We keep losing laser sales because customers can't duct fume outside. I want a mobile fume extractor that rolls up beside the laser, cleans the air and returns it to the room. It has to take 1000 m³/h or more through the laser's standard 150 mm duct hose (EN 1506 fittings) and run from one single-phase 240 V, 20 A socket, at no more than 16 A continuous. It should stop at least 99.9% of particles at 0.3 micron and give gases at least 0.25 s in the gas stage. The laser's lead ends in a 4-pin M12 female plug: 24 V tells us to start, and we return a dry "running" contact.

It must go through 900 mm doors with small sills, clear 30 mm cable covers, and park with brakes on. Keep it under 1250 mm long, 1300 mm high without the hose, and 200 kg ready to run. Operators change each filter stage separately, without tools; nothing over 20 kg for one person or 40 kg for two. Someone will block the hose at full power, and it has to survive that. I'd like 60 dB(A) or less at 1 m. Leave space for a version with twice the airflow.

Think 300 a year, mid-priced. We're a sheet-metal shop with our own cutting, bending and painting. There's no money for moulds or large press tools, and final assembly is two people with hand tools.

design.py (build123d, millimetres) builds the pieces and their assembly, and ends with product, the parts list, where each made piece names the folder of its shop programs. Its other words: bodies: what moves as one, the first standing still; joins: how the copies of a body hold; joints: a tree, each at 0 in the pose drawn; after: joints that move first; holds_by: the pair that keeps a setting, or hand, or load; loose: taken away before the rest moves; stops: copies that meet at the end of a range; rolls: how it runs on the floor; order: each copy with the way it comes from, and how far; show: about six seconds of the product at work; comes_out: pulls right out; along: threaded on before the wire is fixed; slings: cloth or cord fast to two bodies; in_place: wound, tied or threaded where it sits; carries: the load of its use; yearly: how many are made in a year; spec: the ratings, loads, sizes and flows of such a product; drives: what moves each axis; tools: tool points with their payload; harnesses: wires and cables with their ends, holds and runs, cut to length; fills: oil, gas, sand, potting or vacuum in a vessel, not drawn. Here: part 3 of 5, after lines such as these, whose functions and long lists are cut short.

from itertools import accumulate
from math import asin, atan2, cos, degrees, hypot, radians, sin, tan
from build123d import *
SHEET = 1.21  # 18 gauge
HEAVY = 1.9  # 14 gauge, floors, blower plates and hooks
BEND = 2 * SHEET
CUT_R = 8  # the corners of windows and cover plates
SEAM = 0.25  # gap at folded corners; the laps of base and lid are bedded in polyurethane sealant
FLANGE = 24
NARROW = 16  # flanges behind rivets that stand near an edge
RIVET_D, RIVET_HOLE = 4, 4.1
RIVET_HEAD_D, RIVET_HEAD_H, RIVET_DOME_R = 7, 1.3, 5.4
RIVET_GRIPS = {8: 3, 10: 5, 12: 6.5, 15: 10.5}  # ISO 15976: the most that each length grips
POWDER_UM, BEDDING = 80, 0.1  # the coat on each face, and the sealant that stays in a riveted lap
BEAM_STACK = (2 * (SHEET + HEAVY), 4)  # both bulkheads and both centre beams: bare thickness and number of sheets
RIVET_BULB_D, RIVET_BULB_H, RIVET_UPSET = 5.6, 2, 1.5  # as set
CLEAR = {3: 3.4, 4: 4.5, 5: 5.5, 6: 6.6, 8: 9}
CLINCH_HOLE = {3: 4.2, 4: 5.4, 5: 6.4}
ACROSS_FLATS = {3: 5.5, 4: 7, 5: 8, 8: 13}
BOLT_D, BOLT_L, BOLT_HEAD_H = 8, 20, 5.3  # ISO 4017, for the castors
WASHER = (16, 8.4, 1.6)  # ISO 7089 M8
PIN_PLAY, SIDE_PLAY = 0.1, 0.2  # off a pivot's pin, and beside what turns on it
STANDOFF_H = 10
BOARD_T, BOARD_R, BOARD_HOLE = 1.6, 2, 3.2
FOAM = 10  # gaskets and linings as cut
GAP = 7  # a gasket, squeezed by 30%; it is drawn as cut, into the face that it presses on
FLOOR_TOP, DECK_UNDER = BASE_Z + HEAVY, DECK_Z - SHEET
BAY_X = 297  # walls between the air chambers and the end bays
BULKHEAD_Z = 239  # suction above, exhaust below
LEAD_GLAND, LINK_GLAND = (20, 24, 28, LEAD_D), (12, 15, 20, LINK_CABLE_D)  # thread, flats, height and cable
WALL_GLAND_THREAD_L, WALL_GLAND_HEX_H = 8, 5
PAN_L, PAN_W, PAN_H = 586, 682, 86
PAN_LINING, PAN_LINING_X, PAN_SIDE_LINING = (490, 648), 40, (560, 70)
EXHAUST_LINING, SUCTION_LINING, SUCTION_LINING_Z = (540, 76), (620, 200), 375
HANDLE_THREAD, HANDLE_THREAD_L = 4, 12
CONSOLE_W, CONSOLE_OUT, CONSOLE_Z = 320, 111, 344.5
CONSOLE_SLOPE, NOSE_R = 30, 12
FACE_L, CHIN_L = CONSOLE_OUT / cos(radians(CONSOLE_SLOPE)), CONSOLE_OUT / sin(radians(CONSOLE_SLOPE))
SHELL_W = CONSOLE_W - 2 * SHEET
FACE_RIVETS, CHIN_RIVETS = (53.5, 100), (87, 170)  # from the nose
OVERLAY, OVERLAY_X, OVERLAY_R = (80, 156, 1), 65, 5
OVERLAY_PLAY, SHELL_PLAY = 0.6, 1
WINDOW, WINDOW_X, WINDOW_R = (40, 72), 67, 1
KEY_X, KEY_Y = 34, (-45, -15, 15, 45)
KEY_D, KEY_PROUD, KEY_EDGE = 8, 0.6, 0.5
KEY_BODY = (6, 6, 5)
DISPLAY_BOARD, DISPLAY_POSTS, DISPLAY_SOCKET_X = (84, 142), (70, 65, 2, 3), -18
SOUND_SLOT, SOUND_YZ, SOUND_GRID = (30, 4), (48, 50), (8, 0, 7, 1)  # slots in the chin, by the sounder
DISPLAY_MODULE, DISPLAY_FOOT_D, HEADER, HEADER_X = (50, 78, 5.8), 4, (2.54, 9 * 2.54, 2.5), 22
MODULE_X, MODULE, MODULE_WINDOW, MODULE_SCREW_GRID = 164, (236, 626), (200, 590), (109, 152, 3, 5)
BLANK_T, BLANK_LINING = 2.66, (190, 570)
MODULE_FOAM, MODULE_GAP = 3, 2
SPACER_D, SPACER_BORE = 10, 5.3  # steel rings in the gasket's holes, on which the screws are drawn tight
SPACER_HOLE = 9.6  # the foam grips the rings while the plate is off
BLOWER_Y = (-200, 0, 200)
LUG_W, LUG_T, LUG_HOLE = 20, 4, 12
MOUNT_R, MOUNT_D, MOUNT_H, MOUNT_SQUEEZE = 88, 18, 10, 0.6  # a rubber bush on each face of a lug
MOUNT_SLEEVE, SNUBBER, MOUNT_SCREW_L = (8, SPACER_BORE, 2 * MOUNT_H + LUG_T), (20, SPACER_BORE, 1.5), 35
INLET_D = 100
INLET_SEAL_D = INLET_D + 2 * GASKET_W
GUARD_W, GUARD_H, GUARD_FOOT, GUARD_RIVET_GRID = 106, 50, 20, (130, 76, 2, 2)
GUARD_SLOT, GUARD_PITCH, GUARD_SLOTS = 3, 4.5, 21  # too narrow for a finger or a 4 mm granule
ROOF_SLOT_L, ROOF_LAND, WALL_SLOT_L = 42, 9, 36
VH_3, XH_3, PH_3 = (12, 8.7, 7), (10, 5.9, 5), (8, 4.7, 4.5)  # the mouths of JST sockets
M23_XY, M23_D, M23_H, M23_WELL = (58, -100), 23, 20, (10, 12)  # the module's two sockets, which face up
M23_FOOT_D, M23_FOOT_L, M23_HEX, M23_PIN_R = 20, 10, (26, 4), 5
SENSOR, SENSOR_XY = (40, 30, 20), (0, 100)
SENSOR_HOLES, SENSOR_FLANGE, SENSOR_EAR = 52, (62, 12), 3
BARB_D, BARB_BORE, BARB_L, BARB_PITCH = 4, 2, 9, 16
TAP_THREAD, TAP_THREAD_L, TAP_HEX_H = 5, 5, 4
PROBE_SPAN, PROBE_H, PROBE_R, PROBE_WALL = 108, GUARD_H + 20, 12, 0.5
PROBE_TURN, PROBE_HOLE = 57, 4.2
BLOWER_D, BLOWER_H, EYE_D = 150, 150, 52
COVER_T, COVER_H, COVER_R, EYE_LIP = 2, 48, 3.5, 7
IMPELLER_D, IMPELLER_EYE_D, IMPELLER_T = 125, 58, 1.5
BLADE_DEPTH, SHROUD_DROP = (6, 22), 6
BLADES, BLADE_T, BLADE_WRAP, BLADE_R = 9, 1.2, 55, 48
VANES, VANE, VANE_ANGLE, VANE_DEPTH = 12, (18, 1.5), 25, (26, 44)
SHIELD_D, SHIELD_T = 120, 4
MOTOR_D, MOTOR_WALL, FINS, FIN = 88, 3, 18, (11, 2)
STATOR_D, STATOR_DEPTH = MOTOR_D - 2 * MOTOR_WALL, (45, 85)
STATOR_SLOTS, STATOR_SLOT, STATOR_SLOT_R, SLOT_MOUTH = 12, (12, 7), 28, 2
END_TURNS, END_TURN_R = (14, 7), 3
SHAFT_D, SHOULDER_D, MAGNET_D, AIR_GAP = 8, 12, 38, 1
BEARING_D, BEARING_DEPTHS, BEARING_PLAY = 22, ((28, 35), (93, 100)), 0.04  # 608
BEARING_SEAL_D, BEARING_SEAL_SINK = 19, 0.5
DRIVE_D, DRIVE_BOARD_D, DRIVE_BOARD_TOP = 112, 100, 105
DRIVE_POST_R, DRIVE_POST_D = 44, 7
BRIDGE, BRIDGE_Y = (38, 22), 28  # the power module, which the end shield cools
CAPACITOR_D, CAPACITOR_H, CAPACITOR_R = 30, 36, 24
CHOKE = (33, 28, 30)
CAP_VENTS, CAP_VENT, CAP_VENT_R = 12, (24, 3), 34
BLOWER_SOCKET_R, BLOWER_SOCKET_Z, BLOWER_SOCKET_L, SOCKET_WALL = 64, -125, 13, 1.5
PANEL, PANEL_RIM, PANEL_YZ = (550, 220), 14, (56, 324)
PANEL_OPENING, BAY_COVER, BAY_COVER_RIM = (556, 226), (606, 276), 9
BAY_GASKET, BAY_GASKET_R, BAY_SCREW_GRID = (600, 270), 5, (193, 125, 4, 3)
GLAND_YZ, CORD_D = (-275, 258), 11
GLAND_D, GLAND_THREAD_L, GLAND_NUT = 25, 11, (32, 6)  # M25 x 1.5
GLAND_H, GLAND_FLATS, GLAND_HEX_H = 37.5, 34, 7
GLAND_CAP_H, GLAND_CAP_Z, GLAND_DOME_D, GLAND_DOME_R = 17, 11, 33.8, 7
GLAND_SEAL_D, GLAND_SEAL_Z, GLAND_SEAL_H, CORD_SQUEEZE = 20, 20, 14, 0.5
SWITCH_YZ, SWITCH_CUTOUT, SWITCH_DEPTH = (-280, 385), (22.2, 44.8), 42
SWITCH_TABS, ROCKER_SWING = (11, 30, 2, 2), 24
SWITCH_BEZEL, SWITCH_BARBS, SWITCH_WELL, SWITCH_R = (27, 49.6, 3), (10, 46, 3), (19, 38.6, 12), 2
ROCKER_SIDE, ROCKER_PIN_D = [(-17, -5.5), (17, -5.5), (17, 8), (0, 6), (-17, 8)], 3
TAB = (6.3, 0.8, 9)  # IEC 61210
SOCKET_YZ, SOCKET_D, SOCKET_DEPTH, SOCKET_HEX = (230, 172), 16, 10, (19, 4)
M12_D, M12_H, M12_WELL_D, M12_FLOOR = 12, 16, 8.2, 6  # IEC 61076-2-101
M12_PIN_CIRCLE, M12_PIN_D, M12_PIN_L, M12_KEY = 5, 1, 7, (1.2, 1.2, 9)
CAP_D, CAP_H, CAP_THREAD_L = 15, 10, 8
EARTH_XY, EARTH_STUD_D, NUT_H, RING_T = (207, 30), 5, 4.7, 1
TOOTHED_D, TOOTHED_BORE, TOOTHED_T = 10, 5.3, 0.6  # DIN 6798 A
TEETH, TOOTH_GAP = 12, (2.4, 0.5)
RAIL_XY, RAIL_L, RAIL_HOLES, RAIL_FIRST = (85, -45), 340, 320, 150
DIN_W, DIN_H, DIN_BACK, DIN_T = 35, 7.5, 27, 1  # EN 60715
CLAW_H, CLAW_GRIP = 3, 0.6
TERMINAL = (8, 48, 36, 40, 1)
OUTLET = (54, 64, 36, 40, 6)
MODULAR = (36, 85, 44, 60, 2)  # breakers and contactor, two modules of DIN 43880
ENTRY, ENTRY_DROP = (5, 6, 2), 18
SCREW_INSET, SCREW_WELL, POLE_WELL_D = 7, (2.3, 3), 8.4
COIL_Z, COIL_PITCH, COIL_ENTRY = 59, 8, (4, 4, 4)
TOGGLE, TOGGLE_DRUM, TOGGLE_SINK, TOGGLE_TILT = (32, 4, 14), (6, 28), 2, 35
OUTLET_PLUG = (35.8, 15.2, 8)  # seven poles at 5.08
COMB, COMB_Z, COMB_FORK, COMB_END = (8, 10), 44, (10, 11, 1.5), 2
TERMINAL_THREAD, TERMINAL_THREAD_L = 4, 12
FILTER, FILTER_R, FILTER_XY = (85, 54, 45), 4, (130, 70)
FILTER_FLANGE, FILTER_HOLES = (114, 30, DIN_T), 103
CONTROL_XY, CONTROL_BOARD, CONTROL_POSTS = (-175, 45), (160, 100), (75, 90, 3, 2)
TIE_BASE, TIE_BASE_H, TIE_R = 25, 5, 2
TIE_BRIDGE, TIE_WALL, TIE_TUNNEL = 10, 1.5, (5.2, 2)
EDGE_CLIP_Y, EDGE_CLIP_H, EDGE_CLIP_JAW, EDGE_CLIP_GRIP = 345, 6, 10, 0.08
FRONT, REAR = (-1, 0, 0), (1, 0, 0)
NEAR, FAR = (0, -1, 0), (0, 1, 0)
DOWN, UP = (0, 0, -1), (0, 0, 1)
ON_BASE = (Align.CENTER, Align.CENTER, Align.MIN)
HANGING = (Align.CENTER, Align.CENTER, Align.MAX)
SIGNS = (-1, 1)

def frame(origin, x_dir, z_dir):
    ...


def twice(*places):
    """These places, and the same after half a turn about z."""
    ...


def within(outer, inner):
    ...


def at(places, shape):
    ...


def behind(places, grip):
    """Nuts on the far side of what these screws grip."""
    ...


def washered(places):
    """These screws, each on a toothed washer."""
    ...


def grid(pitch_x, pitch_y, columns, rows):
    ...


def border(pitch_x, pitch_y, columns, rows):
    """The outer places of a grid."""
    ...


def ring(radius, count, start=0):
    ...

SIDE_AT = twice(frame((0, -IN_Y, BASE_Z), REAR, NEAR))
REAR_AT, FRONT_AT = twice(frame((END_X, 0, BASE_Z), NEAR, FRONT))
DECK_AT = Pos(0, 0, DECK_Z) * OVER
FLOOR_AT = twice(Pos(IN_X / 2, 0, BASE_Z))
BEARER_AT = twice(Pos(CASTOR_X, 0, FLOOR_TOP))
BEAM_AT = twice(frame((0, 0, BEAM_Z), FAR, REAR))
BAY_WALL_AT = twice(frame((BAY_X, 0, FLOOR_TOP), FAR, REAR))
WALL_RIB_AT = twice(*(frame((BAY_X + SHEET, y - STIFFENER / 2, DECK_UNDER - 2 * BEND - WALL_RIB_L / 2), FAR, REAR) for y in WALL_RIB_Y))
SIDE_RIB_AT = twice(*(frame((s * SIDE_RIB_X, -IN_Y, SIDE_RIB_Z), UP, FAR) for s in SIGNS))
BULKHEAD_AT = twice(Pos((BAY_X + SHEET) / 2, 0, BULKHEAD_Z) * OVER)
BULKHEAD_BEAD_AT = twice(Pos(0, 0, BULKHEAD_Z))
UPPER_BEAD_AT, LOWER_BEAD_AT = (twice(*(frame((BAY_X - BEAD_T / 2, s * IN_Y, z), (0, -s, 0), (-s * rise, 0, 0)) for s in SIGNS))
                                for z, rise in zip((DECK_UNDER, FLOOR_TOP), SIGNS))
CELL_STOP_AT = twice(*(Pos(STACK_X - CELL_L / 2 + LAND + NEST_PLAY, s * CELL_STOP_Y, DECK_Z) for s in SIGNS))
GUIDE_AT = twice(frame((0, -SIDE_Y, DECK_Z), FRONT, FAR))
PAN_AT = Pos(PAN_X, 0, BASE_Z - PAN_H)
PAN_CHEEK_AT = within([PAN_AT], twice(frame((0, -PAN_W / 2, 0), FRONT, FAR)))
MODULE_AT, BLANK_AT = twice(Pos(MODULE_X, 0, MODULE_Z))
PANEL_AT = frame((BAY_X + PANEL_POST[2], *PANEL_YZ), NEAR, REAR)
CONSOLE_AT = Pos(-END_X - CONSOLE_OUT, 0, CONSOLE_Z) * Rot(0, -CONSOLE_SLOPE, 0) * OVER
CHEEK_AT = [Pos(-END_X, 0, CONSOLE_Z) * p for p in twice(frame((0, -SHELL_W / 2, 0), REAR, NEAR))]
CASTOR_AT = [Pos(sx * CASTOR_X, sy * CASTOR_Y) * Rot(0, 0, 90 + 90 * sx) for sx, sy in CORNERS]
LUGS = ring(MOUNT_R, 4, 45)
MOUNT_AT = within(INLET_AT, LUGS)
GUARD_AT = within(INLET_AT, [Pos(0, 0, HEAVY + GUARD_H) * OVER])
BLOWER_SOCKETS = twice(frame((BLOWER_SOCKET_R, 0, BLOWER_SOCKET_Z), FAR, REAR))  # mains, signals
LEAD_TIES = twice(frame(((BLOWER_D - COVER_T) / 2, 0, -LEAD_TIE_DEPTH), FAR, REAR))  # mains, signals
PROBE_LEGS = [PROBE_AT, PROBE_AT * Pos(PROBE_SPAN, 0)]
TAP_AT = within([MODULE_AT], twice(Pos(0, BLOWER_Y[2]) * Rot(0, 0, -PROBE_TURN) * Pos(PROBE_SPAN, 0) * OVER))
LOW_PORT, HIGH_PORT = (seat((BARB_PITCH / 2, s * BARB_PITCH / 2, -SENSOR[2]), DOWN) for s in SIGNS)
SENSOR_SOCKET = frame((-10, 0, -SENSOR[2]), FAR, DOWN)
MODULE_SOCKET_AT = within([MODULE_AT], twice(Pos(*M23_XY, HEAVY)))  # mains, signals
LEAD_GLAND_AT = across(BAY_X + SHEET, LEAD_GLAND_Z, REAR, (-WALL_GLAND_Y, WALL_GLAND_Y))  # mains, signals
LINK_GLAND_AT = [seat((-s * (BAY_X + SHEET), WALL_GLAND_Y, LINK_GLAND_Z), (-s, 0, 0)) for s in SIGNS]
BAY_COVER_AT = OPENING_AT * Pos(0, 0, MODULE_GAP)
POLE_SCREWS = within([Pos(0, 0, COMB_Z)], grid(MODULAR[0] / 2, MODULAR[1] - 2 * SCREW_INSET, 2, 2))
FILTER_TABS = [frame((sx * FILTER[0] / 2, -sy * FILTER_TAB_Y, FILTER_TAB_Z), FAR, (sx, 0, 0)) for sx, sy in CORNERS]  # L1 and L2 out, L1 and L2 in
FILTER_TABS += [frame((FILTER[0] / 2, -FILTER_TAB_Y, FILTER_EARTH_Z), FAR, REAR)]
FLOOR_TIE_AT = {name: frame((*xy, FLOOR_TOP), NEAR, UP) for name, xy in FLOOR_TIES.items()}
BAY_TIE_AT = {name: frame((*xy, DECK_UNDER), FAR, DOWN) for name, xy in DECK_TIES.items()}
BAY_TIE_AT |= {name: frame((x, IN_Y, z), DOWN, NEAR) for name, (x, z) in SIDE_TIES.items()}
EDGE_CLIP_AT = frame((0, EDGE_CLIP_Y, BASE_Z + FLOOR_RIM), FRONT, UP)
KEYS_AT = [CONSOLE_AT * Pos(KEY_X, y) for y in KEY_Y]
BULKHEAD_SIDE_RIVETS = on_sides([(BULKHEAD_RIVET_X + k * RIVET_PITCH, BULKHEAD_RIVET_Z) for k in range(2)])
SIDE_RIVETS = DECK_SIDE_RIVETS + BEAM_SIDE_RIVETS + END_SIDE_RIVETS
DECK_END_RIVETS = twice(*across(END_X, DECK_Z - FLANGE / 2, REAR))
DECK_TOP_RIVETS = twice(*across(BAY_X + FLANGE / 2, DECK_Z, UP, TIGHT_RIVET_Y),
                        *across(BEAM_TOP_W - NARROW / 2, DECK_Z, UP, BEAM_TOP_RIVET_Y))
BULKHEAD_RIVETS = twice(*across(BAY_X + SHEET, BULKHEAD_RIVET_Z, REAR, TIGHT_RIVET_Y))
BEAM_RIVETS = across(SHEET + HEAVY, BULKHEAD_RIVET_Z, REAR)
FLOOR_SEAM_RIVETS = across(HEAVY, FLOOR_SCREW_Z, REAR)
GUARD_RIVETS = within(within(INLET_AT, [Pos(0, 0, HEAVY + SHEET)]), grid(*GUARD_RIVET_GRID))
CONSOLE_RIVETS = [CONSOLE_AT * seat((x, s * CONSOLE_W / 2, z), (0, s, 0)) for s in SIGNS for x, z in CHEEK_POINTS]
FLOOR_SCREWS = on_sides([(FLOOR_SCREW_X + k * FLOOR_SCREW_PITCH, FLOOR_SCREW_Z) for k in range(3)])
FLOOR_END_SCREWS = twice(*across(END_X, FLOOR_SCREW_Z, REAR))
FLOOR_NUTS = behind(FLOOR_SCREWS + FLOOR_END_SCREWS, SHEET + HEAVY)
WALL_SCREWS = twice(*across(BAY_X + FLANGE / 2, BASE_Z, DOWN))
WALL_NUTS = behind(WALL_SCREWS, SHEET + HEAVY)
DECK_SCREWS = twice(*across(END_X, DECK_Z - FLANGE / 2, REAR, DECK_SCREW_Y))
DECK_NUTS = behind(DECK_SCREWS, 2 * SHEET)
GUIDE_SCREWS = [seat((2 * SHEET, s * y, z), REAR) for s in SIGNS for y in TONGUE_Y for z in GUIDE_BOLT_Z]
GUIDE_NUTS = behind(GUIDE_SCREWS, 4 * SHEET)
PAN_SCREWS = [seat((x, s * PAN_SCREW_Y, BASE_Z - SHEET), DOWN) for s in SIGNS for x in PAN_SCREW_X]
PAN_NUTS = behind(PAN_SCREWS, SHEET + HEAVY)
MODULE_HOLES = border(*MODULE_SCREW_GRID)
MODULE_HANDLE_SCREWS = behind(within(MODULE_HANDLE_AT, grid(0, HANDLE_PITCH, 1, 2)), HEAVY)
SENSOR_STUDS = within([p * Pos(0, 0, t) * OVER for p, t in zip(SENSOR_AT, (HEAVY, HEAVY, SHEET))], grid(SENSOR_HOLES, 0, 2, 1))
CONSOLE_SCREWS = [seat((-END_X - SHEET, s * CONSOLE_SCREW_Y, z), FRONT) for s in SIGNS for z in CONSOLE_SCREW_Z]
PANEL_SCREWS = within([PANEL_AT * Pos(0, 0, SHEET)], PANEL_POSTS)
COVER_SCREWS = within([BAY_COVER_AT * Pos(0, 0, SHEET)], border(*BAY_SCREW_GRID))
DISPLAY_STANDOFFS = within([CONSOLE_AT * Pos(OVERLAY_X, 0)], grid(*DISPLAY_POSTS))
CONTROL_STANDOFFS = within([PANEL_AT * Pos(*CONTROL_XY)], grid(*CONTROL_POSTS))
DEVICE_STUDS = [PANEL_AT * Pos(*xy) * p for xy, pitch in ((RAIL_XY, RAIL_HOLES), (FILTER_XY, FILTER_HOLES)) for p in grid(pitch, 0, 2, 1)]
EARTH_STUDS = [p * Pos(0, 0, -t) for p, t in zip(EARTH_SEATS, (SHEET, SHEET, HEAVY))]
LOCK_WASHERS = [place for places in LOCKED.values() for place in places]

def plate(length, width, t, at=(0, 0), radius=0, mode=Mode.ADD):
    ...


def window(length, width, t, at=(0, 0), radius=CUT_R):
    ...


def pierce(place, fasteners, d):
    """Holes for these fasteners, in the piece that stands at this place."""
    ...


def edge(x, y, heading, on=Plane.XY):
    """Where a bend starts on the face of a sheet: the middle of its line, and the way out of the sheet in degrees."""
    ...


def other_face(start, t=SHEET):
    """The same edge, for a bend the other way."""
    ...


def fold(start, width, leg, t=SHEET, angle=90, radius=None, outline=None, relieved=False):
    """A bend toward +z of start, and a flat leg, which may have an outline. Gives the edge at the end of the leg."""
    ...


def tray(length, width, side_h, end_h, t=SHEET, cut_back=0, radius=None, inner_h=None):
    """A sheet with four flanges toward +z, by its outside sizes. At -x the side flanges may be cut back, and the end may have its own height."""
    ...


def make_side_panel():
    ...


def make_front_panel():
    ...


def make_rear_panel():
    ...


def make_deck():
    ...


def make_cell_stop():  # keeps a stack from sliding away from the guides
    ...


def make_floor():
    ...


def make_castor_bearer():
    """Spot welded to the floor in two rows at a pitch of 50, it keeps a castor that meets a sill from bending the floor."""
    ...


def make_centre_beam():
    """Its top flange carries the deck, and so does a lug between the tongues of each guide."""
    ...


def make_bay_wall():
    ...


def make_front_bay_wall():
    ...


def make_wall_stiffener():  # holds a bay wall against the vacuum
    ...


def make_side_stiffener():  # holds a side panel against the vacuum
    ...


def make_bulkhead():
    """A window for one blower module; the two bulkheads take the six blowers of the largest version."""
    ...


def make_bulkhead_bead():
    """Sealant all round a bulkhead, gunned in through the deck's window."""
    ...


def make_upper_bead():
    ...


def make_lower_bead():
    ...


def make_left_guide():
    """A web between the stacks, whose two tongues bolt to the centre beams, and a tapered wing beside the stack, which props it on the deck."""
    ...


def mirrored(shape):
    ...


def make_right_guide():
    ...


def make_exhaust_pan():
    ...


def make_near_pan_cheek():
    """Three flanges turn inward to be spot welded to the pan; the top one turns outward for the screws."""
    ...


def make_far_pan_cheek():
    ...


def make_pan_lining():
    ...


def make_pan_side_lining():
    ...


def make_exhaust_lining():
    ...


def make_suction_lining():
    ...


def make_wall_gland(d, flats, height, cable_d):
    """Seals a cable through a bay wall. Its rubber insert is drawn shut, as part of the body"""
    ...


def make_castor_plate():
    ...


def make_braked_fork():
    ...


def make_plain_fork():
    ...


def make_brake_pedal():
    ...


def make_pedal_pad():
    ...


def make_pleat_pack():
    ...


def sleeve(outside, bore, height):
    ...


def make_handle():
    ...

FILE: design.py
# Console: x runs up the sloping face from the nose, z into the console


def make_console_shell():
    face, chin = FACE_L - SHEET - NOSE_R, CHIN_L - BEND - NOSE_R
    with BuildPart() as part:
        plate(face, SHELL_W, SHEET, (NOSE_R + face / 2, 0))
        end = fold(edge(NOSE_R, 0, 180), SHELL_W, chin, radius=NOSE_R - SHEET)
        for on, (first, last) in ((Plane.XY, FACE_RIVETS), (edge(-chin - NOSE_R, 0, 0, end), CHIN_RIVETS)):
            for s in SIGNS:
                fold(edge((first + last) / 2, s * (SHELL_W / 2 - BEND), 90 * s, on), last - first + FLANGE, NARROW - BEND, relieved=True)
        window(*(size + SHELL_PLAY for size in WINDOW), SHEET, (WINDOW_X, 0), WINDOW_R)
        with BuildSketch(Plane.YZ), Locations(SOUND_YZ), GridLocations(*SOUND_GRID):
            SlotOverall(*SOUND_SLOT, rotation=90)
        extrude(amount=SHEET, mode=Mode.SUBTRACT)
        pierce(CONSOLE_AT, KEYS_AT, KEY_D + SHELL_PLAY)
        pierce(CONSOLE_AT, DISPLAY_STANDOFFS, CLINCH_HOLE[3])
        pierce(CONSOLE_AT, CONSOLE_RIVETS, RIVET_HOLE)
    return part.part


def make_near_cheek():
    reach, slope = CONSOLE_OUT - BEND, tan(radians(CONSOLE_SLOPE))
    high, low = reach * slope, -reach / slope
    with BuildPart() as part:
        with BuildSketch() as side:
            Polygon((-CONSOLE_OUT, 0), (-BEND, low), (-BEND, high), align=None)
            fillet(side.vertices().sort_by(Axis.X)[0], NOSE_R)
        extrude(amount=SHEET)
        fold(edge(-BEND, (high + low) / 2, 0), high - low, FLANGE - BEND)
        pierce(CHEEK_AT[0], CONSOLE_RIVETS, RIVET_HOLE)
        pierce(CHEEK_AT[0], CONSOLE_SCREWS, CLEAR[5])
    return part.part


def make_far_cheek():
    return mirrored(make_near_cheek())


def make_keypad_overlay():
    with BuildPart() as part:
        plate(*OVERLAY, radius=OVERLAY_R)
        window(*(size + OVERLAY_PLAY for size in WINDOW), OVERLAY[2], (WINDOW_X - OVERLAY_X, 0), WINDOW_R)
        with Locations(*((KEY_X - OVERLAY_X, y) for y in KEY_Y)):
            Hole((KEY_D + OVERLAY_PLAY) / 2)
    return part.part


def board(size, posts):
    with BuildPart() as part:
        plate(*size, BOARD_T, radius=BOARD_R)
        with GridLocations(*posts):
            Hole(BOARD_HOLE / 2)
    return part.part


def make_display_board():
    return board(DISPLAY_BOARD, DISPLAY_POSTS)


def make_display():
    """Stands on its pin header and two feet, clear of the board's solder joints."""
    with BuildPart() as part:
        with Locations((0, 0, HEADER[2])):
            Box(*DISPLAY_MODULE, align=ON_BASE)
        with BuildSketch(Plane.XY.offset(HEADER[2])):
            RectangleRounded(*WINDOW, WINDOW_R)
        extrude(amount=STANDOFF_H + OVERLAY[2] - HEADER[2])
        plate(*HEADER, (HEADER_X, 0))
        with Locations((-HEADER_X, 0)), GridLocations(0, WINDOW[1], 1, 2):
            Cylinder(DISPLAY_FOOT_D / 2, HEADER[2], align=ON_BASE)
    return part.part


def make_key_switch():
    with BuildPart() as part:
        plate(*KEY_BODY)
        with Locations((0, 0, KEY_BODY[2])):
            Cylinder(KEY_D / 2, STANDOFF_H + OVERLAY[2] + KEY_PROUD - KEY_BODY[2], align=ON_BASE)
        fillet(part.edges().sort_by(Axis.Z)[-1], KEY_EDGE)
    return part.part


# Blower module: with the rear stack off, two plugs and twelve screws free it, and it lifts out through the deck


def module_sheet(t, hole=CLEAR[5]):
    plate(*MODULE, t, radius=CUT_R)
    with Locations(*MODULE_HOLES):
        Hole(hole / 2)


def make_blanking_plate():
    with BuildPart() as part:
        module_sheet(BLANK_T)
    return part.part


def make_blower_plate():
    """Each inlet is open to twice the width of the eye; the fall of pressure from the chamber to the middle eye measures the flow."""
    with BuildPart() as part:
        module_sheet(HEAVY)
        with Locations(*((0, y) for y in BLOWER_Y)):
            Hole(INLET_D / 2)
        pierce(MODULE_AT, GUARD_RIVETS, RIVET_HOLE)
        pierce(MODULE_AT, MOUNT_AT, CLEAR[5])
        pierce(MODULE_AT, SENSOR_STUDS, 3)
        pierce(MODULE_AT, EARTH_STUDS[2:], EARTH_STUD_D)
        pierce(MODULE_AT, MODULE_HANDLE_SCREWS, CLEAR[HANDLE_THREAD])
        pierce(MODULE_AT, MODULE_SOCKET_AT, M23_FOOT_D + SIDE_PLAY)
        pierce(MODULE_AT, TAP_AT, CLINCH_HOLE[5])
        pierce(MODULE_AT, PROBE_LEGS, PROBE_HOLE)
    return part.part


def make_inlet_guard():
    """A slotted basket over an inlet, with a foot turned out on two walls. Its 14,400 mm2 lose 75 Pa at 400 m3/h."""
    flat = GUARD_W - 2 * BEND
    wall = flat - 2 * SEAM
    with BuildPart() as part:
        plate(flat, flat, SHEET)
        for s in SIGNS:
            fold(edge(0, s * flat / 2, 90 * s), wall, GUARD_H - BEND - SEAM)
            end = fold(edge(s * flat / 2, 0, 90 - 90 * s), wall, GUARD_H - 2 * BEND)
            fold(other_face(end), wall, GUARD_FOOT - SHEET)
        with BuildSketch(), GridLocations(GUARD_PITCH, ROOF_SLOT_L + ROOF_LAND, GUARD_SLOTS, 2):
            Rectangle(GUARD_SLOT, ROOF_SLOT_L)
        extrude(amount=SHEET, mode=Mode.SUBTRACT)
        for side in (Plane.XZ, Plane.YZ):
            with BuildSketch(side), Locations((0, GUARD_H / 2)), GridLocations(GUARD_PITCH, 0, GUARD_SLOTS, 1):
                Rectangle(GUARD_SLOT, WALL_SLOT_L)
            extrude(amount=GUARD_W, both=True, mode=Mode.SUBTRACT)
        Hole(PROBE_HOLE / 2)
        pierce(GUARD_AT[0], GUARD_RIVETS, RIVET_HOLE)
    return part.part


def make_module_gasket():
    with BuildPart() as part:
        module_sheet(MODULE_FOAM, SPACER_HOLE)
        window(*MODULE_WINDOW, MODULE_FOAM)
    return part.part


def make_blower_seal():
    return sleeve(INLET_SEAL_D, INLET_D, FOAM)


def turned_rings(rings):
    """Revolves rings about z, each (bore, outside, depth of its top, depth of its bottom)."""
    with BuildSketch(Plane.XZ) as section:
        for bore, outside, top, bottom in rings:
            with Locations((bore / 2, -bottom)):
                Rectangle((outside - bore) / 2, bottom - top, align=Align.MIN)
    revolve(section.sketch, Axis.Z)


def turned_shell(*corners):
    """Revolves a cover's wall about z; the corners, (radius, depth), lie on its middle line."""
    with BuildLine(mode=Mode.PRIVATE) as middle:
        FilletPolyline(*((radius, -depth) for radius, depth in corners), radius=COVER_R)
    with BuildSketch(Plane.XZ) as section:
        trace(middle.wire(), COVER_T)
    revolve(section.sketch, Axis.Z)


def make_blower_cover():
    """The inlet face lies at z = 0, and its bell mouth dips into the impeller's eye."""
    mouth, skirt = (EYE_D + COVER_T) / 2, (BLOWER_D - COVER_T) / 2
    with BuildPart() as part:
        turned_shell((mouth, EYE_LIP), (mouth, COVER_T / 2), (skirt, COVER_T / 2), (skirt, COVER_H))
        with BuildSketch(Plane.XY.offset(GAP - MOUNT_H)), Locations(*LUGS):
            Circle(LUG_W / 2)
            Rectangle(MOUNT_R - skirt, LUG_W, align=(Align.MAX, Align.CENTER))
            Circle(LUG_HOLE / 2, mode=Mode.SUBTRACT)
        extrude(amount=-LUG_T)
        with Locations(*LEAD_TIES):
            tie_bridge(TIE_BASE_H)
    return part.part


def make_blower_case():
    """Air leaves downward, between the guide vanes and along the motor's fins."""
    (shield, skirt), (upper, lower) = VANE_DEPTH, BEARING_DEPTHS
    cover_bore = BLOWER_D - 2 * COVER_T
    diffuser = [(BEARING_D, SHIELD_D, shield, shield + SHIELD_T), (SHIELD_D - 2 * MOTOR_WALL, SHIELD_D, shield, skirt)]
    with BuildPart() as part:
        with BuildSketch(Plane.XY.offset(-shield)):
            with PolarLocations((SHIELD_D + cover_bore) / 4, VANES):
                Rectangle(*VANE, rotation=VANE_ANGLE)
            Circle(cover_bore / 2, mode=Mode.INTERSECT)
        extrude(amount=shield - skirt)
        turned_rings([*diffuser, (BEARING_D, BEARING_D + 2 * SHIELD_T, shield, upper[1]), (STATOR_D, MOTOR_D, shield, lower[0])])
        with BuildSketch(Plane.XY.offset(-shield)), PolarLocations((MOTOR_D - MOTOR_WALL + FIN[0]) / 2, FINS):
            Rectangle(*FIN)
        extrude(amount=shield - lower[0])
    return part.part


def make_blower_end_shield():
    top, bottom = BEARING_DEPTHS[1]
    spigot = (STATOR_D - 2 * MOTOR_WALL, STATOR_D, top - MOTOR_WALL, top + SHIELD_T)
    with BuildPart() as part:
        turned_rings([(BEARING_D, DRIVE_D, top, top + SHIELD_T), (BEARING_D, BEARING_D + 2 * SHIELD_T, top, bottom), spigot])
        with BuildSketch(Plane.XY.offset(-top)), PolarLocations(DRIVE_POST_R, 4, 45):
            Circle(DRIVE_POST_D / 2)
        extrude(amount=top - DRIVE_BOARD_TOP)
    return part.part


def make_blower_bearing():
    width = BEARING_DEPTHS[0][1] - BEARING_DEPTHS[0][0]
    with BuildPart() as part:
        turned_rings([(SHAFT_D, SHOULDER_D, 0, width), (SHAFT_D, BEARING_D, BEARING_SEAL_SINK, width - BEARING_SEAL_SINK),
                      (BEARING_SEAL_D, BEARING_D, 0, width)])
    return part.part


def make_blower_stator():
    top, bottom = STATOR_DEPTH
    with BuildPart() as part:
        with BuildSketch(Plane.XY.offset(-top)):
            Circle(STATOR_D / 2)
            Circle(MAGNET_D / 2 + AIR_GAP, mode=Mode.SUBTRACT)
            with PolarLocations(STATOR_SLOT_R, STATOR_SLOTS):
                Rectangle(*STATOR_SLOT, mode=Mode.SUBTRACT)
                Rectangle(STATOR_SLOT[0], SLOT_MOUTH, align=(Align.MAX, Align.CENTER), mode=Mode.SUBTRACT)
        extrude(amount=top - bottom)
    return part.part


def make_blower_winding():
    top, bottom = STATOR_DEPTH
    with BuildPart() as part:
        with BuildSketch(Plane.XZ) as end_turns:
            with Locations((STATOR_SLOT_R, -top)):
                Rectangle(*END_TURNS, align=(Align.CENTER, Align.MIN))
            fillet(end_turns.vertices().group_by(Axis.Y)[-1], END_TURN_R)
        revolve(axis=Axis.Z)
        mirror(about=Plane.XY.offset(-(top + bottom) / 2))
        with BuildSketch(Plane.XY.offset(-top)), PolarLocations(STATOR_SLOT_R, STATOR_SLOTS):
            Rectangle(*STATOR_SLOT)
        extrude(amount=top - bottom)
    return part.part


def make_blower_drive():
    """A board with the power module above it; below, two link capacitors and the choke that corrects the power factor."""
    with BuildPart() as part, Locations((0, 0, -DRIVE_BOARD_TOP)):
        Cylinder(DRIVE_BOARD_D / 2, BOARD_T, align=HANGING)
        with Locations((0, BRIDGE_Y)):
            Box(*BRIDGE, DRIVE_BOARD_TOP - BEARING_DEPTHS[1][0] - SHIELD_T, align=ON_BASE)
        with Locations(*ring(CAPACITOR_R, 3)[1:]):
            Cylinder(CAPACITOR_D / 2, CAPACITOR_H, align=HANGING)
        with Locations((CAPACITOR_R, 0)):
            Box(*CHOKE, align=HANGING)
    return part.part


def make_blower_cap():
    """Covers the drive, and holds its sockets for mains and signals."""
    wall, bottom = (DRIVE_D - COVER_T) / 2, BLOWER_H - COVER_T / 2
    with BuildPart() as part:
        turned_shell((wall, BEARING_DEPTHS[1][0] + SHIELD_T), (wall, bottom), (0, bottom))
        with BuildSketch(Plane.XY.offset(-BLOWER_H)), PolarLocations(CAP_VENT_R, CAP_VENTS):
            Rectangle(*CAP_VENT)
        extrude(amount=COVER_T, mode=Mode.SUBTRACT)
        for socket, plug in zip(BLOWER_SOCKETS, (VH_3, XH_3)):
            with Locations(socket):
                Box(plug[0] + 2 * SOCKET_WALL, plug[1] + 2 * SOCKET_WALL, BLOWER_SOCKET_L, align=HANGING)
                Box(*plug, align=HANGING, mode=Mode.SUBTRACT)
    return part.part


def make_blower_rotor():
    """Shaft and magnet, with the nut that clamps the impeller against its spacer."""
    back, (upper, lower) = BLADE_DEPTH[1], BEARING_DEPTHS
    shaft = [(0, SHAFT_D - BEARING_PLAY, back - SHAFT_D, lower[1] + AIR_GAP), (0, SHOULDER_D, upper[1] + PIN_PLAY, lower[0] - PIN_PLAY)]
    with BuildPart() as part:
        turned_rings([*shaft, (0, MAGNET_D, *STATOR_DEPTH), (0, SHOULDER_D, back + IMPELLER_T, upper[0] - PIN_PLAY)])
        hexagon(ACROSS_FLATS[SHAFT_D], NUT_H, -back)
    return part.part


def make_blower_impeller():
    """Backswept blades between a flat disc and a conical shroud."""
    (top, back), eye, rim = BLADE_DEPTH, IMPELLER_EYE_D / 2, IMPELLER_D / 2
    underside = [(eye, -top), (rim, -top - SHROUD_DROP)]
    with BuildPart() as part:
        turned_rings([(SHAFT_D, IMPELLER_D, back, back + IMPELLER_T)])
        with BuildSketch(mode=Mode.PRIVATE) as blade:
            with BuildLine():
                sweep_back = RadiusArc((eye + IMPELLER_T, 0), Vector(rim - IMPELLER_T, 0).rotate(Axis.Z, -BLADE_WRAP), BLADE_R)
            SlotArc(sweep_back, BLADE_T)
        with BuildSketch(Plane.XY.offset(-back)), PolarLocations(0, BLADES):
            add(blade.sketch)
        extrude(amount=back - top, dir=UP)
        with BuildSketch(Plane.XZ):
            Polygon(*underside, (rim, 0), (eye, 0), align=None)
        revolve(axis=Axis.Z, mode=Mode.SUBTRACT)
        with BuildSketch(Plane.XZ):
            Polygon(*underside, *((radius, z + IMPELLER_T) for radius, z in reversed(underside)), align=None)
        revolve(axis=Axis.Z)
    return part.part


def make_blower_mount():
    """Two bushes hold a lug between the plate and a wide washer; a through bolt draws them up to their steel sleeve, so both are only pressed.
    The 98 N of weight and seal sink a blower by 0.3. A bush is drawn at its free height, into the face that it presses on"""
    with BuildPart() as part:
        Cylinder(MOUNT_D / 2, MOUNT_H + MOUNT_SQUEEZE, align=ON_BASE)
        Cylinder(LUG_HOLE / 2, LUG_T / 2, align=HANGING)
        Hole(MOUNT_SLEEVE[0] / 2)
    return part.part


def make_module_socket():
    """M23 with pins, on an M20 x 1.5 panel thread; its pins are drawn as one core"""
    with BuildPart() as part:
        hexagon(*M23_HEX)
        Cylinder(M23_FOOT_D / 2, M23_FOOT_L, align=HANGING)
        Cylinder(M23_D / 2, M23_H, align=ON_BASE)
        with Locations((0, 0, M23_H)):
            Cylinder(*M23_WELL, align=HANGING, mode=Mode.SUBTRACT)
        Cylinder(M23_PIN_R, M23_H, align=ON_BASE)
    return part.part


def make_flow_sensor():
    """Its output rises as the low port falls below the high one."""
    with BuildPart() as part:
        Box(*SENSOR_FLANGE, SENSOR_EAR, align=HANGING)
        Box(*SENSOR, align=HANGING)
        with GridLocations(SENSOR_HOLES, 0, 2, 1):
            Hole(CLEAR[3] / 2)
        with Locations(LOW_PORT, HIGH_PORT):
            Cylinder(BARB_D / 2, BARB_L, align=ON_BASE)
            Cylinder(BARB_BORE / 2, BARB_L, align=ON_BASE, mode=Mode.SUBTRACT)
        with Locations(SENSOR_SOCKET):
            Box(*PH_3, align=HANGING, mode=Mode.SUBTRACT)
    return part.part


def make_pressure_tap():
    """Takes the pressure of the suction chamber."""
    with BuildPart() as part:
        hexagon(ACROSS_FLATS[TAP_THREAD], TAP_HEX_H)
        Cylinder(TAP_THREAD / 2, TAP_THREAD_L, align=HANGING)
        Cylinder(BARB_D / 2, TAP_HEX_H + BARB_L, align=ON_BASE)
        Hole(BARB_BORE / 2)
    return part.part

def make_throat_probe():
    """Takes the pressure in the middle blower's eye, and leads it over the guard to the underside of the plate."""
    with BuildPart() as part:
        with BuildLine(Plane.XZ):
            FilletPolyline((0, -GAP), (0, PROBE_H), (PROBE_SPAN, PROBE_H), (PROBE_SPAN, -TAP_HEX_H - BARB_L), radius=PROBE_R)
        with BuildSketch(Plane.XY.offset(-GAP)):
            Circle(BARB_D / 2)
            Circle(BARB_D / 2 - PROBE_WALL, mode=Mode.SUBTRACT)
        sweep()
    return part.part


# Tie mounts: the cable lies along x, and the tie runs through along y


def tie_bridge(top):
    with Locations((0, 0, top)):
        Box(TIE_BRIDGE, TIE_BRIDGE, top, align=HANGING)
        with Locations((0, 0, -TIE_WALL)):
            Box(TIE_TUNNEL[0], TIE_BRIDGE, TIE_TUNNEL[1], align=HANGING, mode=Mode.SUBTRACT)


def make_tie_base():
    with BuildPart() as part:
        plate(TIE_BASE, TIE_BASE, TIE_WALL, radius=TIE_R)
        tie_bridge(TIE_BASE_H)
    return part.part


def make_edge_clip():
    """Its jaws grip the two rims at the seam of the floors."""
    with BuildPart() as part:
        tie_bridge(EDGE_CLIP_H)
        Box(2 * (HEAVY + TIE_WALL), TIE_BRIDGE, EDGE_CLIP_JAW, align=HANGING)
        Box(2 * HEAVY - EDGE_CLIP_GRIP, TIE_BRIDGE, EDGE_CLIP_JAW, align=HANGING, mode=Mode.SUBTRACT)
    return part.part




def make_electrical_panel():
    """A channel on eight posts: 50 N on a terminal bend it by 0.5."""
    length, flat = PANEL[0], PANEL[1] - 2 * BEND
    with BuildPart() as part:
        plate(length, flat, SHEET)
        for s in SIGNS:
            fold(edge(0, s * flat / 2, 90 * s), length, PANEL_RIM - BEND)
        pierce(PANEL_AT, PANEL_SCREWS, CLEAR[5])
        pierce(PANEL_AT, SENSOR_STUDS, 3)
        pierce(PANEL_AT, CONTROL_STANDOFFS, CLINCH_HOLE[3])
        pierce(PANEL_AT, DEVICE_STUDS, 4)
        pierce(PANEL_AT, EARTH_STUDS[:1], EARTH_STUD_D)
    return part.part


def make_bay_cover():
    """The breakers face it. The bay is sealed: its 25 W leave through the steel walls."""
    with BuildPart() as part:
        tray(*BAY_COVER, BAY_COVER_RIM, BAY_COVER_RIM)
        pierce(BAY_COVER_AT, COVER_SCREWS, CLEAR[5])
    return part.part


def make_cover_gasket():
    with BuildPart() as part:
        plate(*BAY_GASKET, MODULE_FOAM, radius=BAY_GASKET_R)
        window(*PANEL_OPENING, MODULE_FOAM)
        with Locations(*border(*BAY_SCREW_GRID)):
            Hole(SPACER_HOLE / 2)
    return part.part


def make_control_board():
    return board(CONTROL_BOARD, CONTROL_POSTS)


def make_cord_gland():
    with BuildPart() as part:
        Cylinder(GLAND_DOME_D / 2, GLAND_H, align=ON_BASE)
        fillet(part.edges().sort_by(Axis.Z)[-1], GLAND_DOME_R)
        hexagon(GLAND_FLATS, GLAND_HEX_H, rotation=30)
        hexagon(GLAND_FLATS, GLAND_CAP_H, GLAND_CAP_Z, rotation=30)
        Cylinder(GLAND_D / 2, GLAND_THREAD_L, align=HANGING)
        Hole(CORD_D / 2 + SIDE_PLAY)
        with Locations((0, 0, GLAND_SEAL_Z)):
            Cylinder(GLAND_SEAL_D / 2, GLAND_SEAL_H, align=ON_BASE, mode=Mode.SUBTRACT)
    return part.part


def make_gland_seal():
    return sleeve(GLAND_SEAL_D, CORD_D - CORD_SQUEEZE, GLAND_SEAL_H)


def make_laser_socket():
    """M12 male, A-coded (IEC 61076-2-101), on an M16 x 1.5 panel thread."""
    with BuildPart() as part:
        hexagon(*SOCKET_HEX)
        Cylinder(SOCKET_D / 2, SOCKET_DEPTH, align=HANGING)
        Cylinder(M12_D / 2, M12_H, align=ON_BASE)
        with Locations((0, 0, M12_FLOOR)):
            Cylinder(M12_WELL_D / 2, M12_H, align=ON_BASE, mode=Mode.SUBTRACT)
            with PolarLocations(M12_PIN_CIRCLE / 2, 4, 45):
                Cylinder(M12_PIN_D / 2, M12_PIN_L, align=ON_BASE)
            with Locations((M12_WELL_D / 2 - SIDE_PLAY, 0)):
                Box(*M12_KEY, align=ON_BASE)
    return part.part


def make_socket_cap():
    with BuildPart() as part:
        Cylinder(CAP_D / 2, CAP_H, align=ON_BASE)
        Hole(M12_D / 2, CAP_THREAD_L)
    return part.part


def make_main_breaker():
    wide, high = (size - SIDE_PLAY for size in SWITCH_CUTOUT)
    with BuildPart() as part:
        plate(*SWITCH_BEZEL, radius=SWITCH_R)
        Box(wide, high, SWITCH_DEPTH, align=HANGING)
        with Locations((0, 0, -SHEET - PIN_PLAY / 2)):
            Box(*SWITCH_BARBS, align=HANGING)
        with Locations((0, 0, SWITCH_BEZEL[2])):
            Box(*SWITCH_WELL, align=HANGING, mode=Mode.SUBTRACT)
        Cylinder((ROCKER_PIN_D - PIN_PLAY) / 2, wide, rotation=(0, 90, 0))
        with Locations((0, 0, -SWITCH_DEPTH)), GridLocations(*SWITCH_TABS):
            Box(*TAB, align=HANGING)
    return part.part


def make_breaker_rocker():
    with BuildPart() as part:
        with BuildSketch(Plane.YZ):
            Polygon(*ROCKER_SIDE, align=None)
            Circle(ROCKER_PIN_D / 2, mode=Mode.SUBTRACT)
        extrude(amount=SWITCH_WELL[0] / 2 - SIDE_PLAY, both=True)
    return part.part


def make_line_filter():
    with BuildPart() as part:
        plate(*FILTER_FLANGE, radius=FILTER_R)
        plate(*FILTER, radius=FILTER_R)
        with GridLocations(FILTER_HOLES, 0, 2, 1):
            Hole(CLEAR[4] / 2)
        with Locations(*FILTER_TABS):
            Box(*TAB, align=ON_BASE)
    return part.part


def make_device_rail():
    with BuildPart() as part:
        with BuildSketch(Plane.YZ):
            Rectangle(DIN_BACK, DIN_H, align=(Align.CENTER, Align.MIN))
            with Locations((0, DIN_H)):
                Rectangle(DIN_W, DIN_T, align=(Align.CENTER, Align.MAX))
                Rectangle(DIN_BACK - 2 * DIN_T, DIN_H - DIN_T, align=(Align.CENTER, Align.MAX), mode=Mode.SUBTRACT)
        extrude(amount=RAIL_L / 2, both=True)
        with GridLocations(RAIL_HOLES, 0, 2, 1):
            Hole(CLEAR[4] / 2)
    return part.part


def entries(size, side):
    """A rail device's wire entries, below (1) or above (-1); L1 comes first."""
    width, height, shoulder, _, poles = size
    return [p * frame((0, side * height / 2, DIN_H + shoulder - ENTRY_DROP), REAR, (0, side, 0)) for p in grid(width / poles, 0, poles, 1)]


def rail_housing(size, wired=SIGNS):
    """A housing that snaps onto the rail, with a screw terminal for each pole on the wired sides."""
    width, height, shoulder, depth, _ = size
    with BuildSketch(Plane.YZ) as side:
        with Locations((0, DIN_H - CLAW_H)):
            Rectangle(height, shoulder + CLAW_H, align=(Align.CENTER, Align.MIN))
            Rectangle(height / 2, depth + CLAW_H, align=(Align.CENTER, Align.MIN))
        with Locations((0, DIN_H)):
            Rectangle(DIN_W + PIN_PLAY, DIN_T + PIN_PLAY / 2, align=(Align.CENTER, Align.MAX), mode=Mode.SUBTRACT)
            Rectangle(DIN_W - 2 * CLAW_GRIP, CLAW_H, align=(Align.CENTER, Align.MAX), mode=Mode.SUBTRACT)
    extrude(side.sketch, width / 2, both=True)
    for s in wired:
        with Locations(*entries(size, s)):
            Box(*ENTRY, align=HANGING, mode=Mode.SUBTRACT)
        with Locations(*(p.position + (0, -SCREW_INSET * s, ENTRY_DROP) for p in entries(size, s))):
            Cylinder(*SCREW_WELL, align=HANGING, mode=Mode.SUBTRACT)


def modular_housing():
    """Two modules of 18 (DIN 43880). The screw that draws up a wire's cage also clamps a busbar's fork under its head."""
    rail_housing(MODULAR)
    with Locations((0, 0, COMB_Z)), GridLocations(MODULAR[0] / 2, MODULAR[1] - COMB_FORK[1], 2, 2):
        Box(*(size + 2 * SIDE_PLAY for size in COMB_FORK), align=ON_BASE, mode=Mode.SUBTRACT)
    with Locations(*POLE_SCREWS):
        Cylinder(POLE_WELL_D / 2, MODULAR[3], align=ON_BASE, mode=Mode.SUBTRACT)
        Cylinder(TERMINAL_THREAD / 2, TERMINAL_THREAD_L, align=HANGING, mode=Mode.SUBTRACT)


def make_rail_device(size, wired=SIGNS):
    with BuildPart() as part:
        rail_housing(size, wired)
    return part.part


def make_blower_outlet():
    with BuildPart() as part:
        rail_housing(OUTLET, [1])
        with Locations((0, 0, DIN_H + OUTLET[3])):
            Box(*OUTLET_PLUG, align=HANGING, mode=Mode.SUBTRACT)
    return part.part


def make_contactor():
    with BuildPart() as part:
        modular_housing()
        with Locations((0, MODULAR[1] / 4, COIL_Z)), GridLocations(COIL_PITCH, 0, 2, 1):
            Box(*COIL_ENTRY, mode=Mode.SUBTRACT)
    return part.part


def make_circuit_breaker():
    with BuildPart() as part:
        modular_housing()
        with Locations(Pos(0, 0, DIN_H + MODULAR[3] - TOGGLE_SINK) * Rot(-TOGGLE_TILT, 0, 0)):
            Cylinder(*TOGGLE_DRUM, rotation=(0, 90, 0))
            Box(*TOGGLE, align=ON_BASE)
    return part.part


def make_comb(devices):
    """A two-pole busbar along x, whose forks point to +y."""
    with BuildPart() as part:
        Box(devices * MODULAR[0] - 2 * COMB_END, *COMB, align=(Align.CENTER, Align.MAX, Align.CENTER))
        with BuildSketch(), GridLocations(MODULAR[0] / 2, 0, 2 * devices, 1):
            Rectangle(*COMB_FORK[:2], align=(Align.CENTER, Align.MIN))
            with Locations((0, 2 * SCREW_INSET)):
                SlotCenterToCenter(2 * SCREW_INSET, CLEAR[4], rotation=90, mode=Mode.SUBTRACT)
        extrude(amount=COMB_FORK[2])
    return part.part


# Standard parts


def hexagon(flats, height, z=0, rotation=0, mode=Mode.ADD):
    with BuildSketch(Plane.XY.offset(z)) as outline:
        RegularPolygon(flats / 2, 6, major_radius=False, rotation=rotation)
    extrude(outline.sketch, height, mode=mode)


def rivet_length(grip, sheets):
    """The shortest rivet that grips these sheets with their coats and the sealant between them."""
    coated = grip + 2 * sheets * POWDER_UM / 1000 + (sheets - 1) * BEDDING
    return min(length for length, most in RIVET_GRIPS.items() if coated <= most)


def make_rivet(grip, sheets=2):  # ISO 15976, as set, with the mandrel's end left in it
    head, crown, tail = RIVET_HEAD_D / 2, (0, RIVET_HEAD_H), RIVET_UPSET - rivet_length(grip, sheets)
    shank, bulb = RIVET_D / 2, RIVET_BULB_D / 2
    with BuildPart() as part:
        with BuildSketch(Plane.XZ):
            with BuildLine():
                RadiusArc(crown, (head, 0), RIVET_DOME_R)
                Polyline((head, 0), (shank, 0), (shank, -grip), (bulb, -grip), (bulb, -grip - RIVET_BULB_H), (shank, tail), (0, tail), crown)
            make_face()
        revolve(axis=Axis.Z)
    return part.part


def domed_screw(d, length, head, rim, crown, height):
    with BuildSketch(Plane.XZ) as section:
        with BuildLine():
            Polyline((head / 2, rim), (head / 2, 0), (d / 2, 0), (d / 2, -length), (0, -length), (0, height), (crown / 2, height))
            RadiusArc((crown / 2, height), (head / 2, rim), head / 2)
        make_face()
    revolve(section.sketch, Axis.Z)


def make_button_screw(length, d=5):  # ISO 7380
    head, height, key = {4: (7.6, 2.2, 2.5), 5: (9.5, 2.75, 3)}[d]
    with BuildPart() as part:
        domed_screw(d, length, head, 0.4, key + 0.8, height)
        hexagon(key, height, 0.75, mode=Mode.SUBTRACT)
    return part.part


def make_pan_screw(d, length):  # ISO 7045
    head, height = {3: (5.6, 2.4), 4: (8, 3.1)}[d]
    with BuildPart() as part:
        domed_screw(d, length, head, 0.45 * height, 0.6 * head, height)
        with Locations((0, 0, height)), PolarLocations(0, 2, 45, 180):
            Box(d, d / 5, height / 2, align=HANGING, mode=Mode.SUBTRACT)
    return part.part


def make_castor_bolt():
    with BuildPart() as part:
        hexagon(ACROSS_FLATS[BOLT_D], BOLT_HEAD_H)
        Cylinder(BOLT_D / 2, BOLT_L, align=HANGING)
    return part.part


def make_castor_washer():
    return sleeve(*WASHER)


def make_standoff(d=3):
    return sleeve(CLINCH_HOLE[d], d, STANDOFF_H)


def make_nut(d, flats, height, collar=0):
    with BuildPart() as part:
        hexagon(flats, height)
        if collar:
            with Locations((0, 0, height)):
                Cone(0.47 * flats, 0.4 * flats, collar, align=ON_BASE)
        Hole(d / 2)
    return part.part


def make_lock_nut(d):  # ISO 7040, ISO 10511
    return make_nut(d, ACROSS_FLATS[d], *{3: (2.4, 1.5), 4: (3.2, 1.8), 5: (4.7, 1.5), 8: (6.8, 2.4)}[d])


def make_clinch_nut(d):
    outside, height = {4: (7.9, 2), 5: (8.7, 2)}[d]
    with BuildPart() as part:
        Cylinder(outside / 2, height, align=ON_BASE)
        Cylinder(CLINCH_HOLE[d] / 2, 0.9, align=HANGING)
        Hole(d / 2)
    return part.part


def make_toothed_washer():
    with BuildPart() as part:
        with BuildSketch():
            Circle(TOOTHED_D / 2)
            Circle(TOOTHED_BORE / 2, mode=Mode.SUBTRACT)
            with PolarLocations(TOOTHED_D / 2, TEETH):
                Rectangle(*TOOTH_GAP, mode=Mode.SUBTRACT)
        extrude(amount=TOOTHED_T)
    return part.part


def make_stud(d, length):
    with BuildPart() as part:
        Cylinder(d / 2, length, align=ON_BASE)
    return part.part


if __name__ == "__main__":
    rivet, bulkhead_rivet = make_rivet(2 * SHEET), make_rivet(SHEET + HEAVY)
    screw, short_screw, clinch_nut = make_button_screw(10), make_button_screw(8), make_clinch_nut(5)
    standoff, board_screw, toothed_washer = make_standoff(), make_pan_screw(3, 8), make_toothed_washer()
    pleat_pack, terminal, circuit_breaker, tie_base = make_pleat_pack(), make_rail_device(TERMINAL), make_circuit_breaker(), make_tie_base()
    sensor, module_socket, handle = make_flow_sensor(), make_module_socket(), make_handle()
    spacer = sleeve(SPACER_D, SPACER_BORE, MODULE_GAP)
    assembly = Compound(children=[
        *at(FLOOR_AT, make_floor()),  # Floor
        *at(BEARER_AT, make_castor_bearer()),  # Castor bearer
        *at(SIDE_AT, make_side_panel()),  # Side panel
        FRONT_AT * make_front_panel(),  # Front panel-1
        REAR_AT * make_rear_panel(),  # Rear panel-1
        DECK_AT * make_deck(),  # Deck-1
        *at(CELL_STOP_AT, make_cell_stop()),  # Cell stop
        *at(BEAM_AT, make_centre_beam()),  # Centre beam
        BAY_WALL_AT[0] * make_bay_wall(),  # Bay wall-1
        BAY_WALL_AT[1] * make_front_bay_wall(),  # Front bay wall-1
        *at(WALL_RIB_AT, make_wall_stiffener()),  # Wall stiffener
        *at(SIDE_RIB_AT, make_side_stiffener()),  # Side stiffener
        *at(BULKHEAD_AT, make_bulkhead()),  # Bulkhead
        *at(BULKHEAD_BEAD_AT, make_bulkhead_bead()),  # Bulkhead bead
        *at(UPPER_BEAD_AT, make_upper_bead()),  # Upper bead
        *at(LOWER_BEAD_AT, make_lower_bead()),  # Lower bead
        *at(GUIDE_AT, make_left_guide()),  # Left guide
        *at(GUIDE_AT, make_right_guide()),  # Right guide
        PAN_AT * make_exhaust_pan(),  # Exhaust pan-1
        PAN_CHEEK_AT[0] * make_near_pan_cheek(),  # Near pan cheek-1
        PAN_CHEEK_AT[1] * make_far_pan_cheek(),  # Far pan cheek-1
        PAN_AT * Pos(PAN_LINING_X, 0, SHEET) * make_pan_lining(),  # Pan lining-1
        *at(within([PAN_AT], twice(frame((0, PAN_W / 2 - SHEET, PAN_H / 2), REAR, NEAR))), make_pan_side_lining()),  # Pan side lining
        *at(twice(frame((BAY_X, 0, (FLOOR_TOP + BULKHEAD_Z - FLANGE) / 2), NEAR, FRONT)), make_exhaust_lining()),  # Exhaust lining
        *at(twice(frame((BAY_X, 0, SUCTION_LINING_Z), NEAR, FRONT)), make_suction_lining()),  # Suction lining
        *at(LEAD_GLAND_AT, make_wall_gland(*LEAD_GLAND)),  # Lead gland
        *at(behind(LEAD_GLAND_AT, SHEET), make_nut(*LEAD_GLAND[:2], WALL_GLAND_HEX_H)),  # Lead gland nut
        *at(LINK_GLAND_AT, make_wall_gland(*LINK_GLAND)),  # Link gland
        *at(behind(LINK_GLAND_AT, SHEET), make_nut(*LINK_GLAND[:2], WALL_GLAND_HEX_H)),  # Link gland nut
        *at(BAY_TIE_AT.values(), tie_base),  # Bay tie base
        *at(FLOOR_TIE_AT.values(), tie_base),  # Floor tie base
        EDGE_CLIP_AT * make_edge_clip(),  # Edge clip-1
        *at(SIDE_RIVETS, rivet),  # Side rivet
        *at(DECK_END_RIVETS, rivet),  # Deck end rivet
        *at(DECK_TOP_RIVETS, rivet),  # Deck top rivet
        *at(BULKHEAD_RIVETS, bulkhead_rivet),  # Bulkhead rivet
        *at(BULKHEAD_SIDE_RIVETS, bulkhead_rivet),  # Bulkhead side rivet
        *at(BEAM_RIVETS, make_rivet(*BEAM_STACK)),  # Beam rivet
        *at(FLOOR_SEAM_RIVETS, make_rivet(2 * HEAVY)),  # Floor seam rivet
        *at(washered(WALL_SCREWS), screw),  # Wall screw
        *at(WALL_NUTS, clinch_nut),  # Wall nut
        *at(washered(FLOOR_SCREWS), screw),  # Floor screw
        *at(washered(FLOOR_END_SCREWS), short_screw),  # Floor end screw
        *at(FLOOR_NUTS, clinch_nut),  # Floor nut
        *at(washered(DECK_SCREWS), short_screw),  # Deck screw
        *at(DECK_NUTS, clinch_nut),  # Deck nut
        *at(LOCK_WASHERS, toothed_washer),  # Lock washer
        *at(washered(PAN_SCREWS), screw),  # Pan screw
        *at(PAN_NUTS, clinch_nut),  # Pan nut
        *at(GUIDE_SCREWS, make_button_screw(16)),  # Guide screw
        *at(GUIDE_NUTS, make_lock_nut(5)),  # Guide nut

        *at(CASTOR_AT, make_castor_plate()),  # Castor plate
        *at(CASTOR_AT[:2], make_braked_fork()),  # Braked fork
        *at(CASTOR_AT[2:], make_plain_fork()),  # Plain fork
        *at(CASTOR_AT[:2], make_brake_pedal()),  # Brake pedal
        *at(CASTOR_AT[:2], make_pedal_pad()),  # Pedal pad
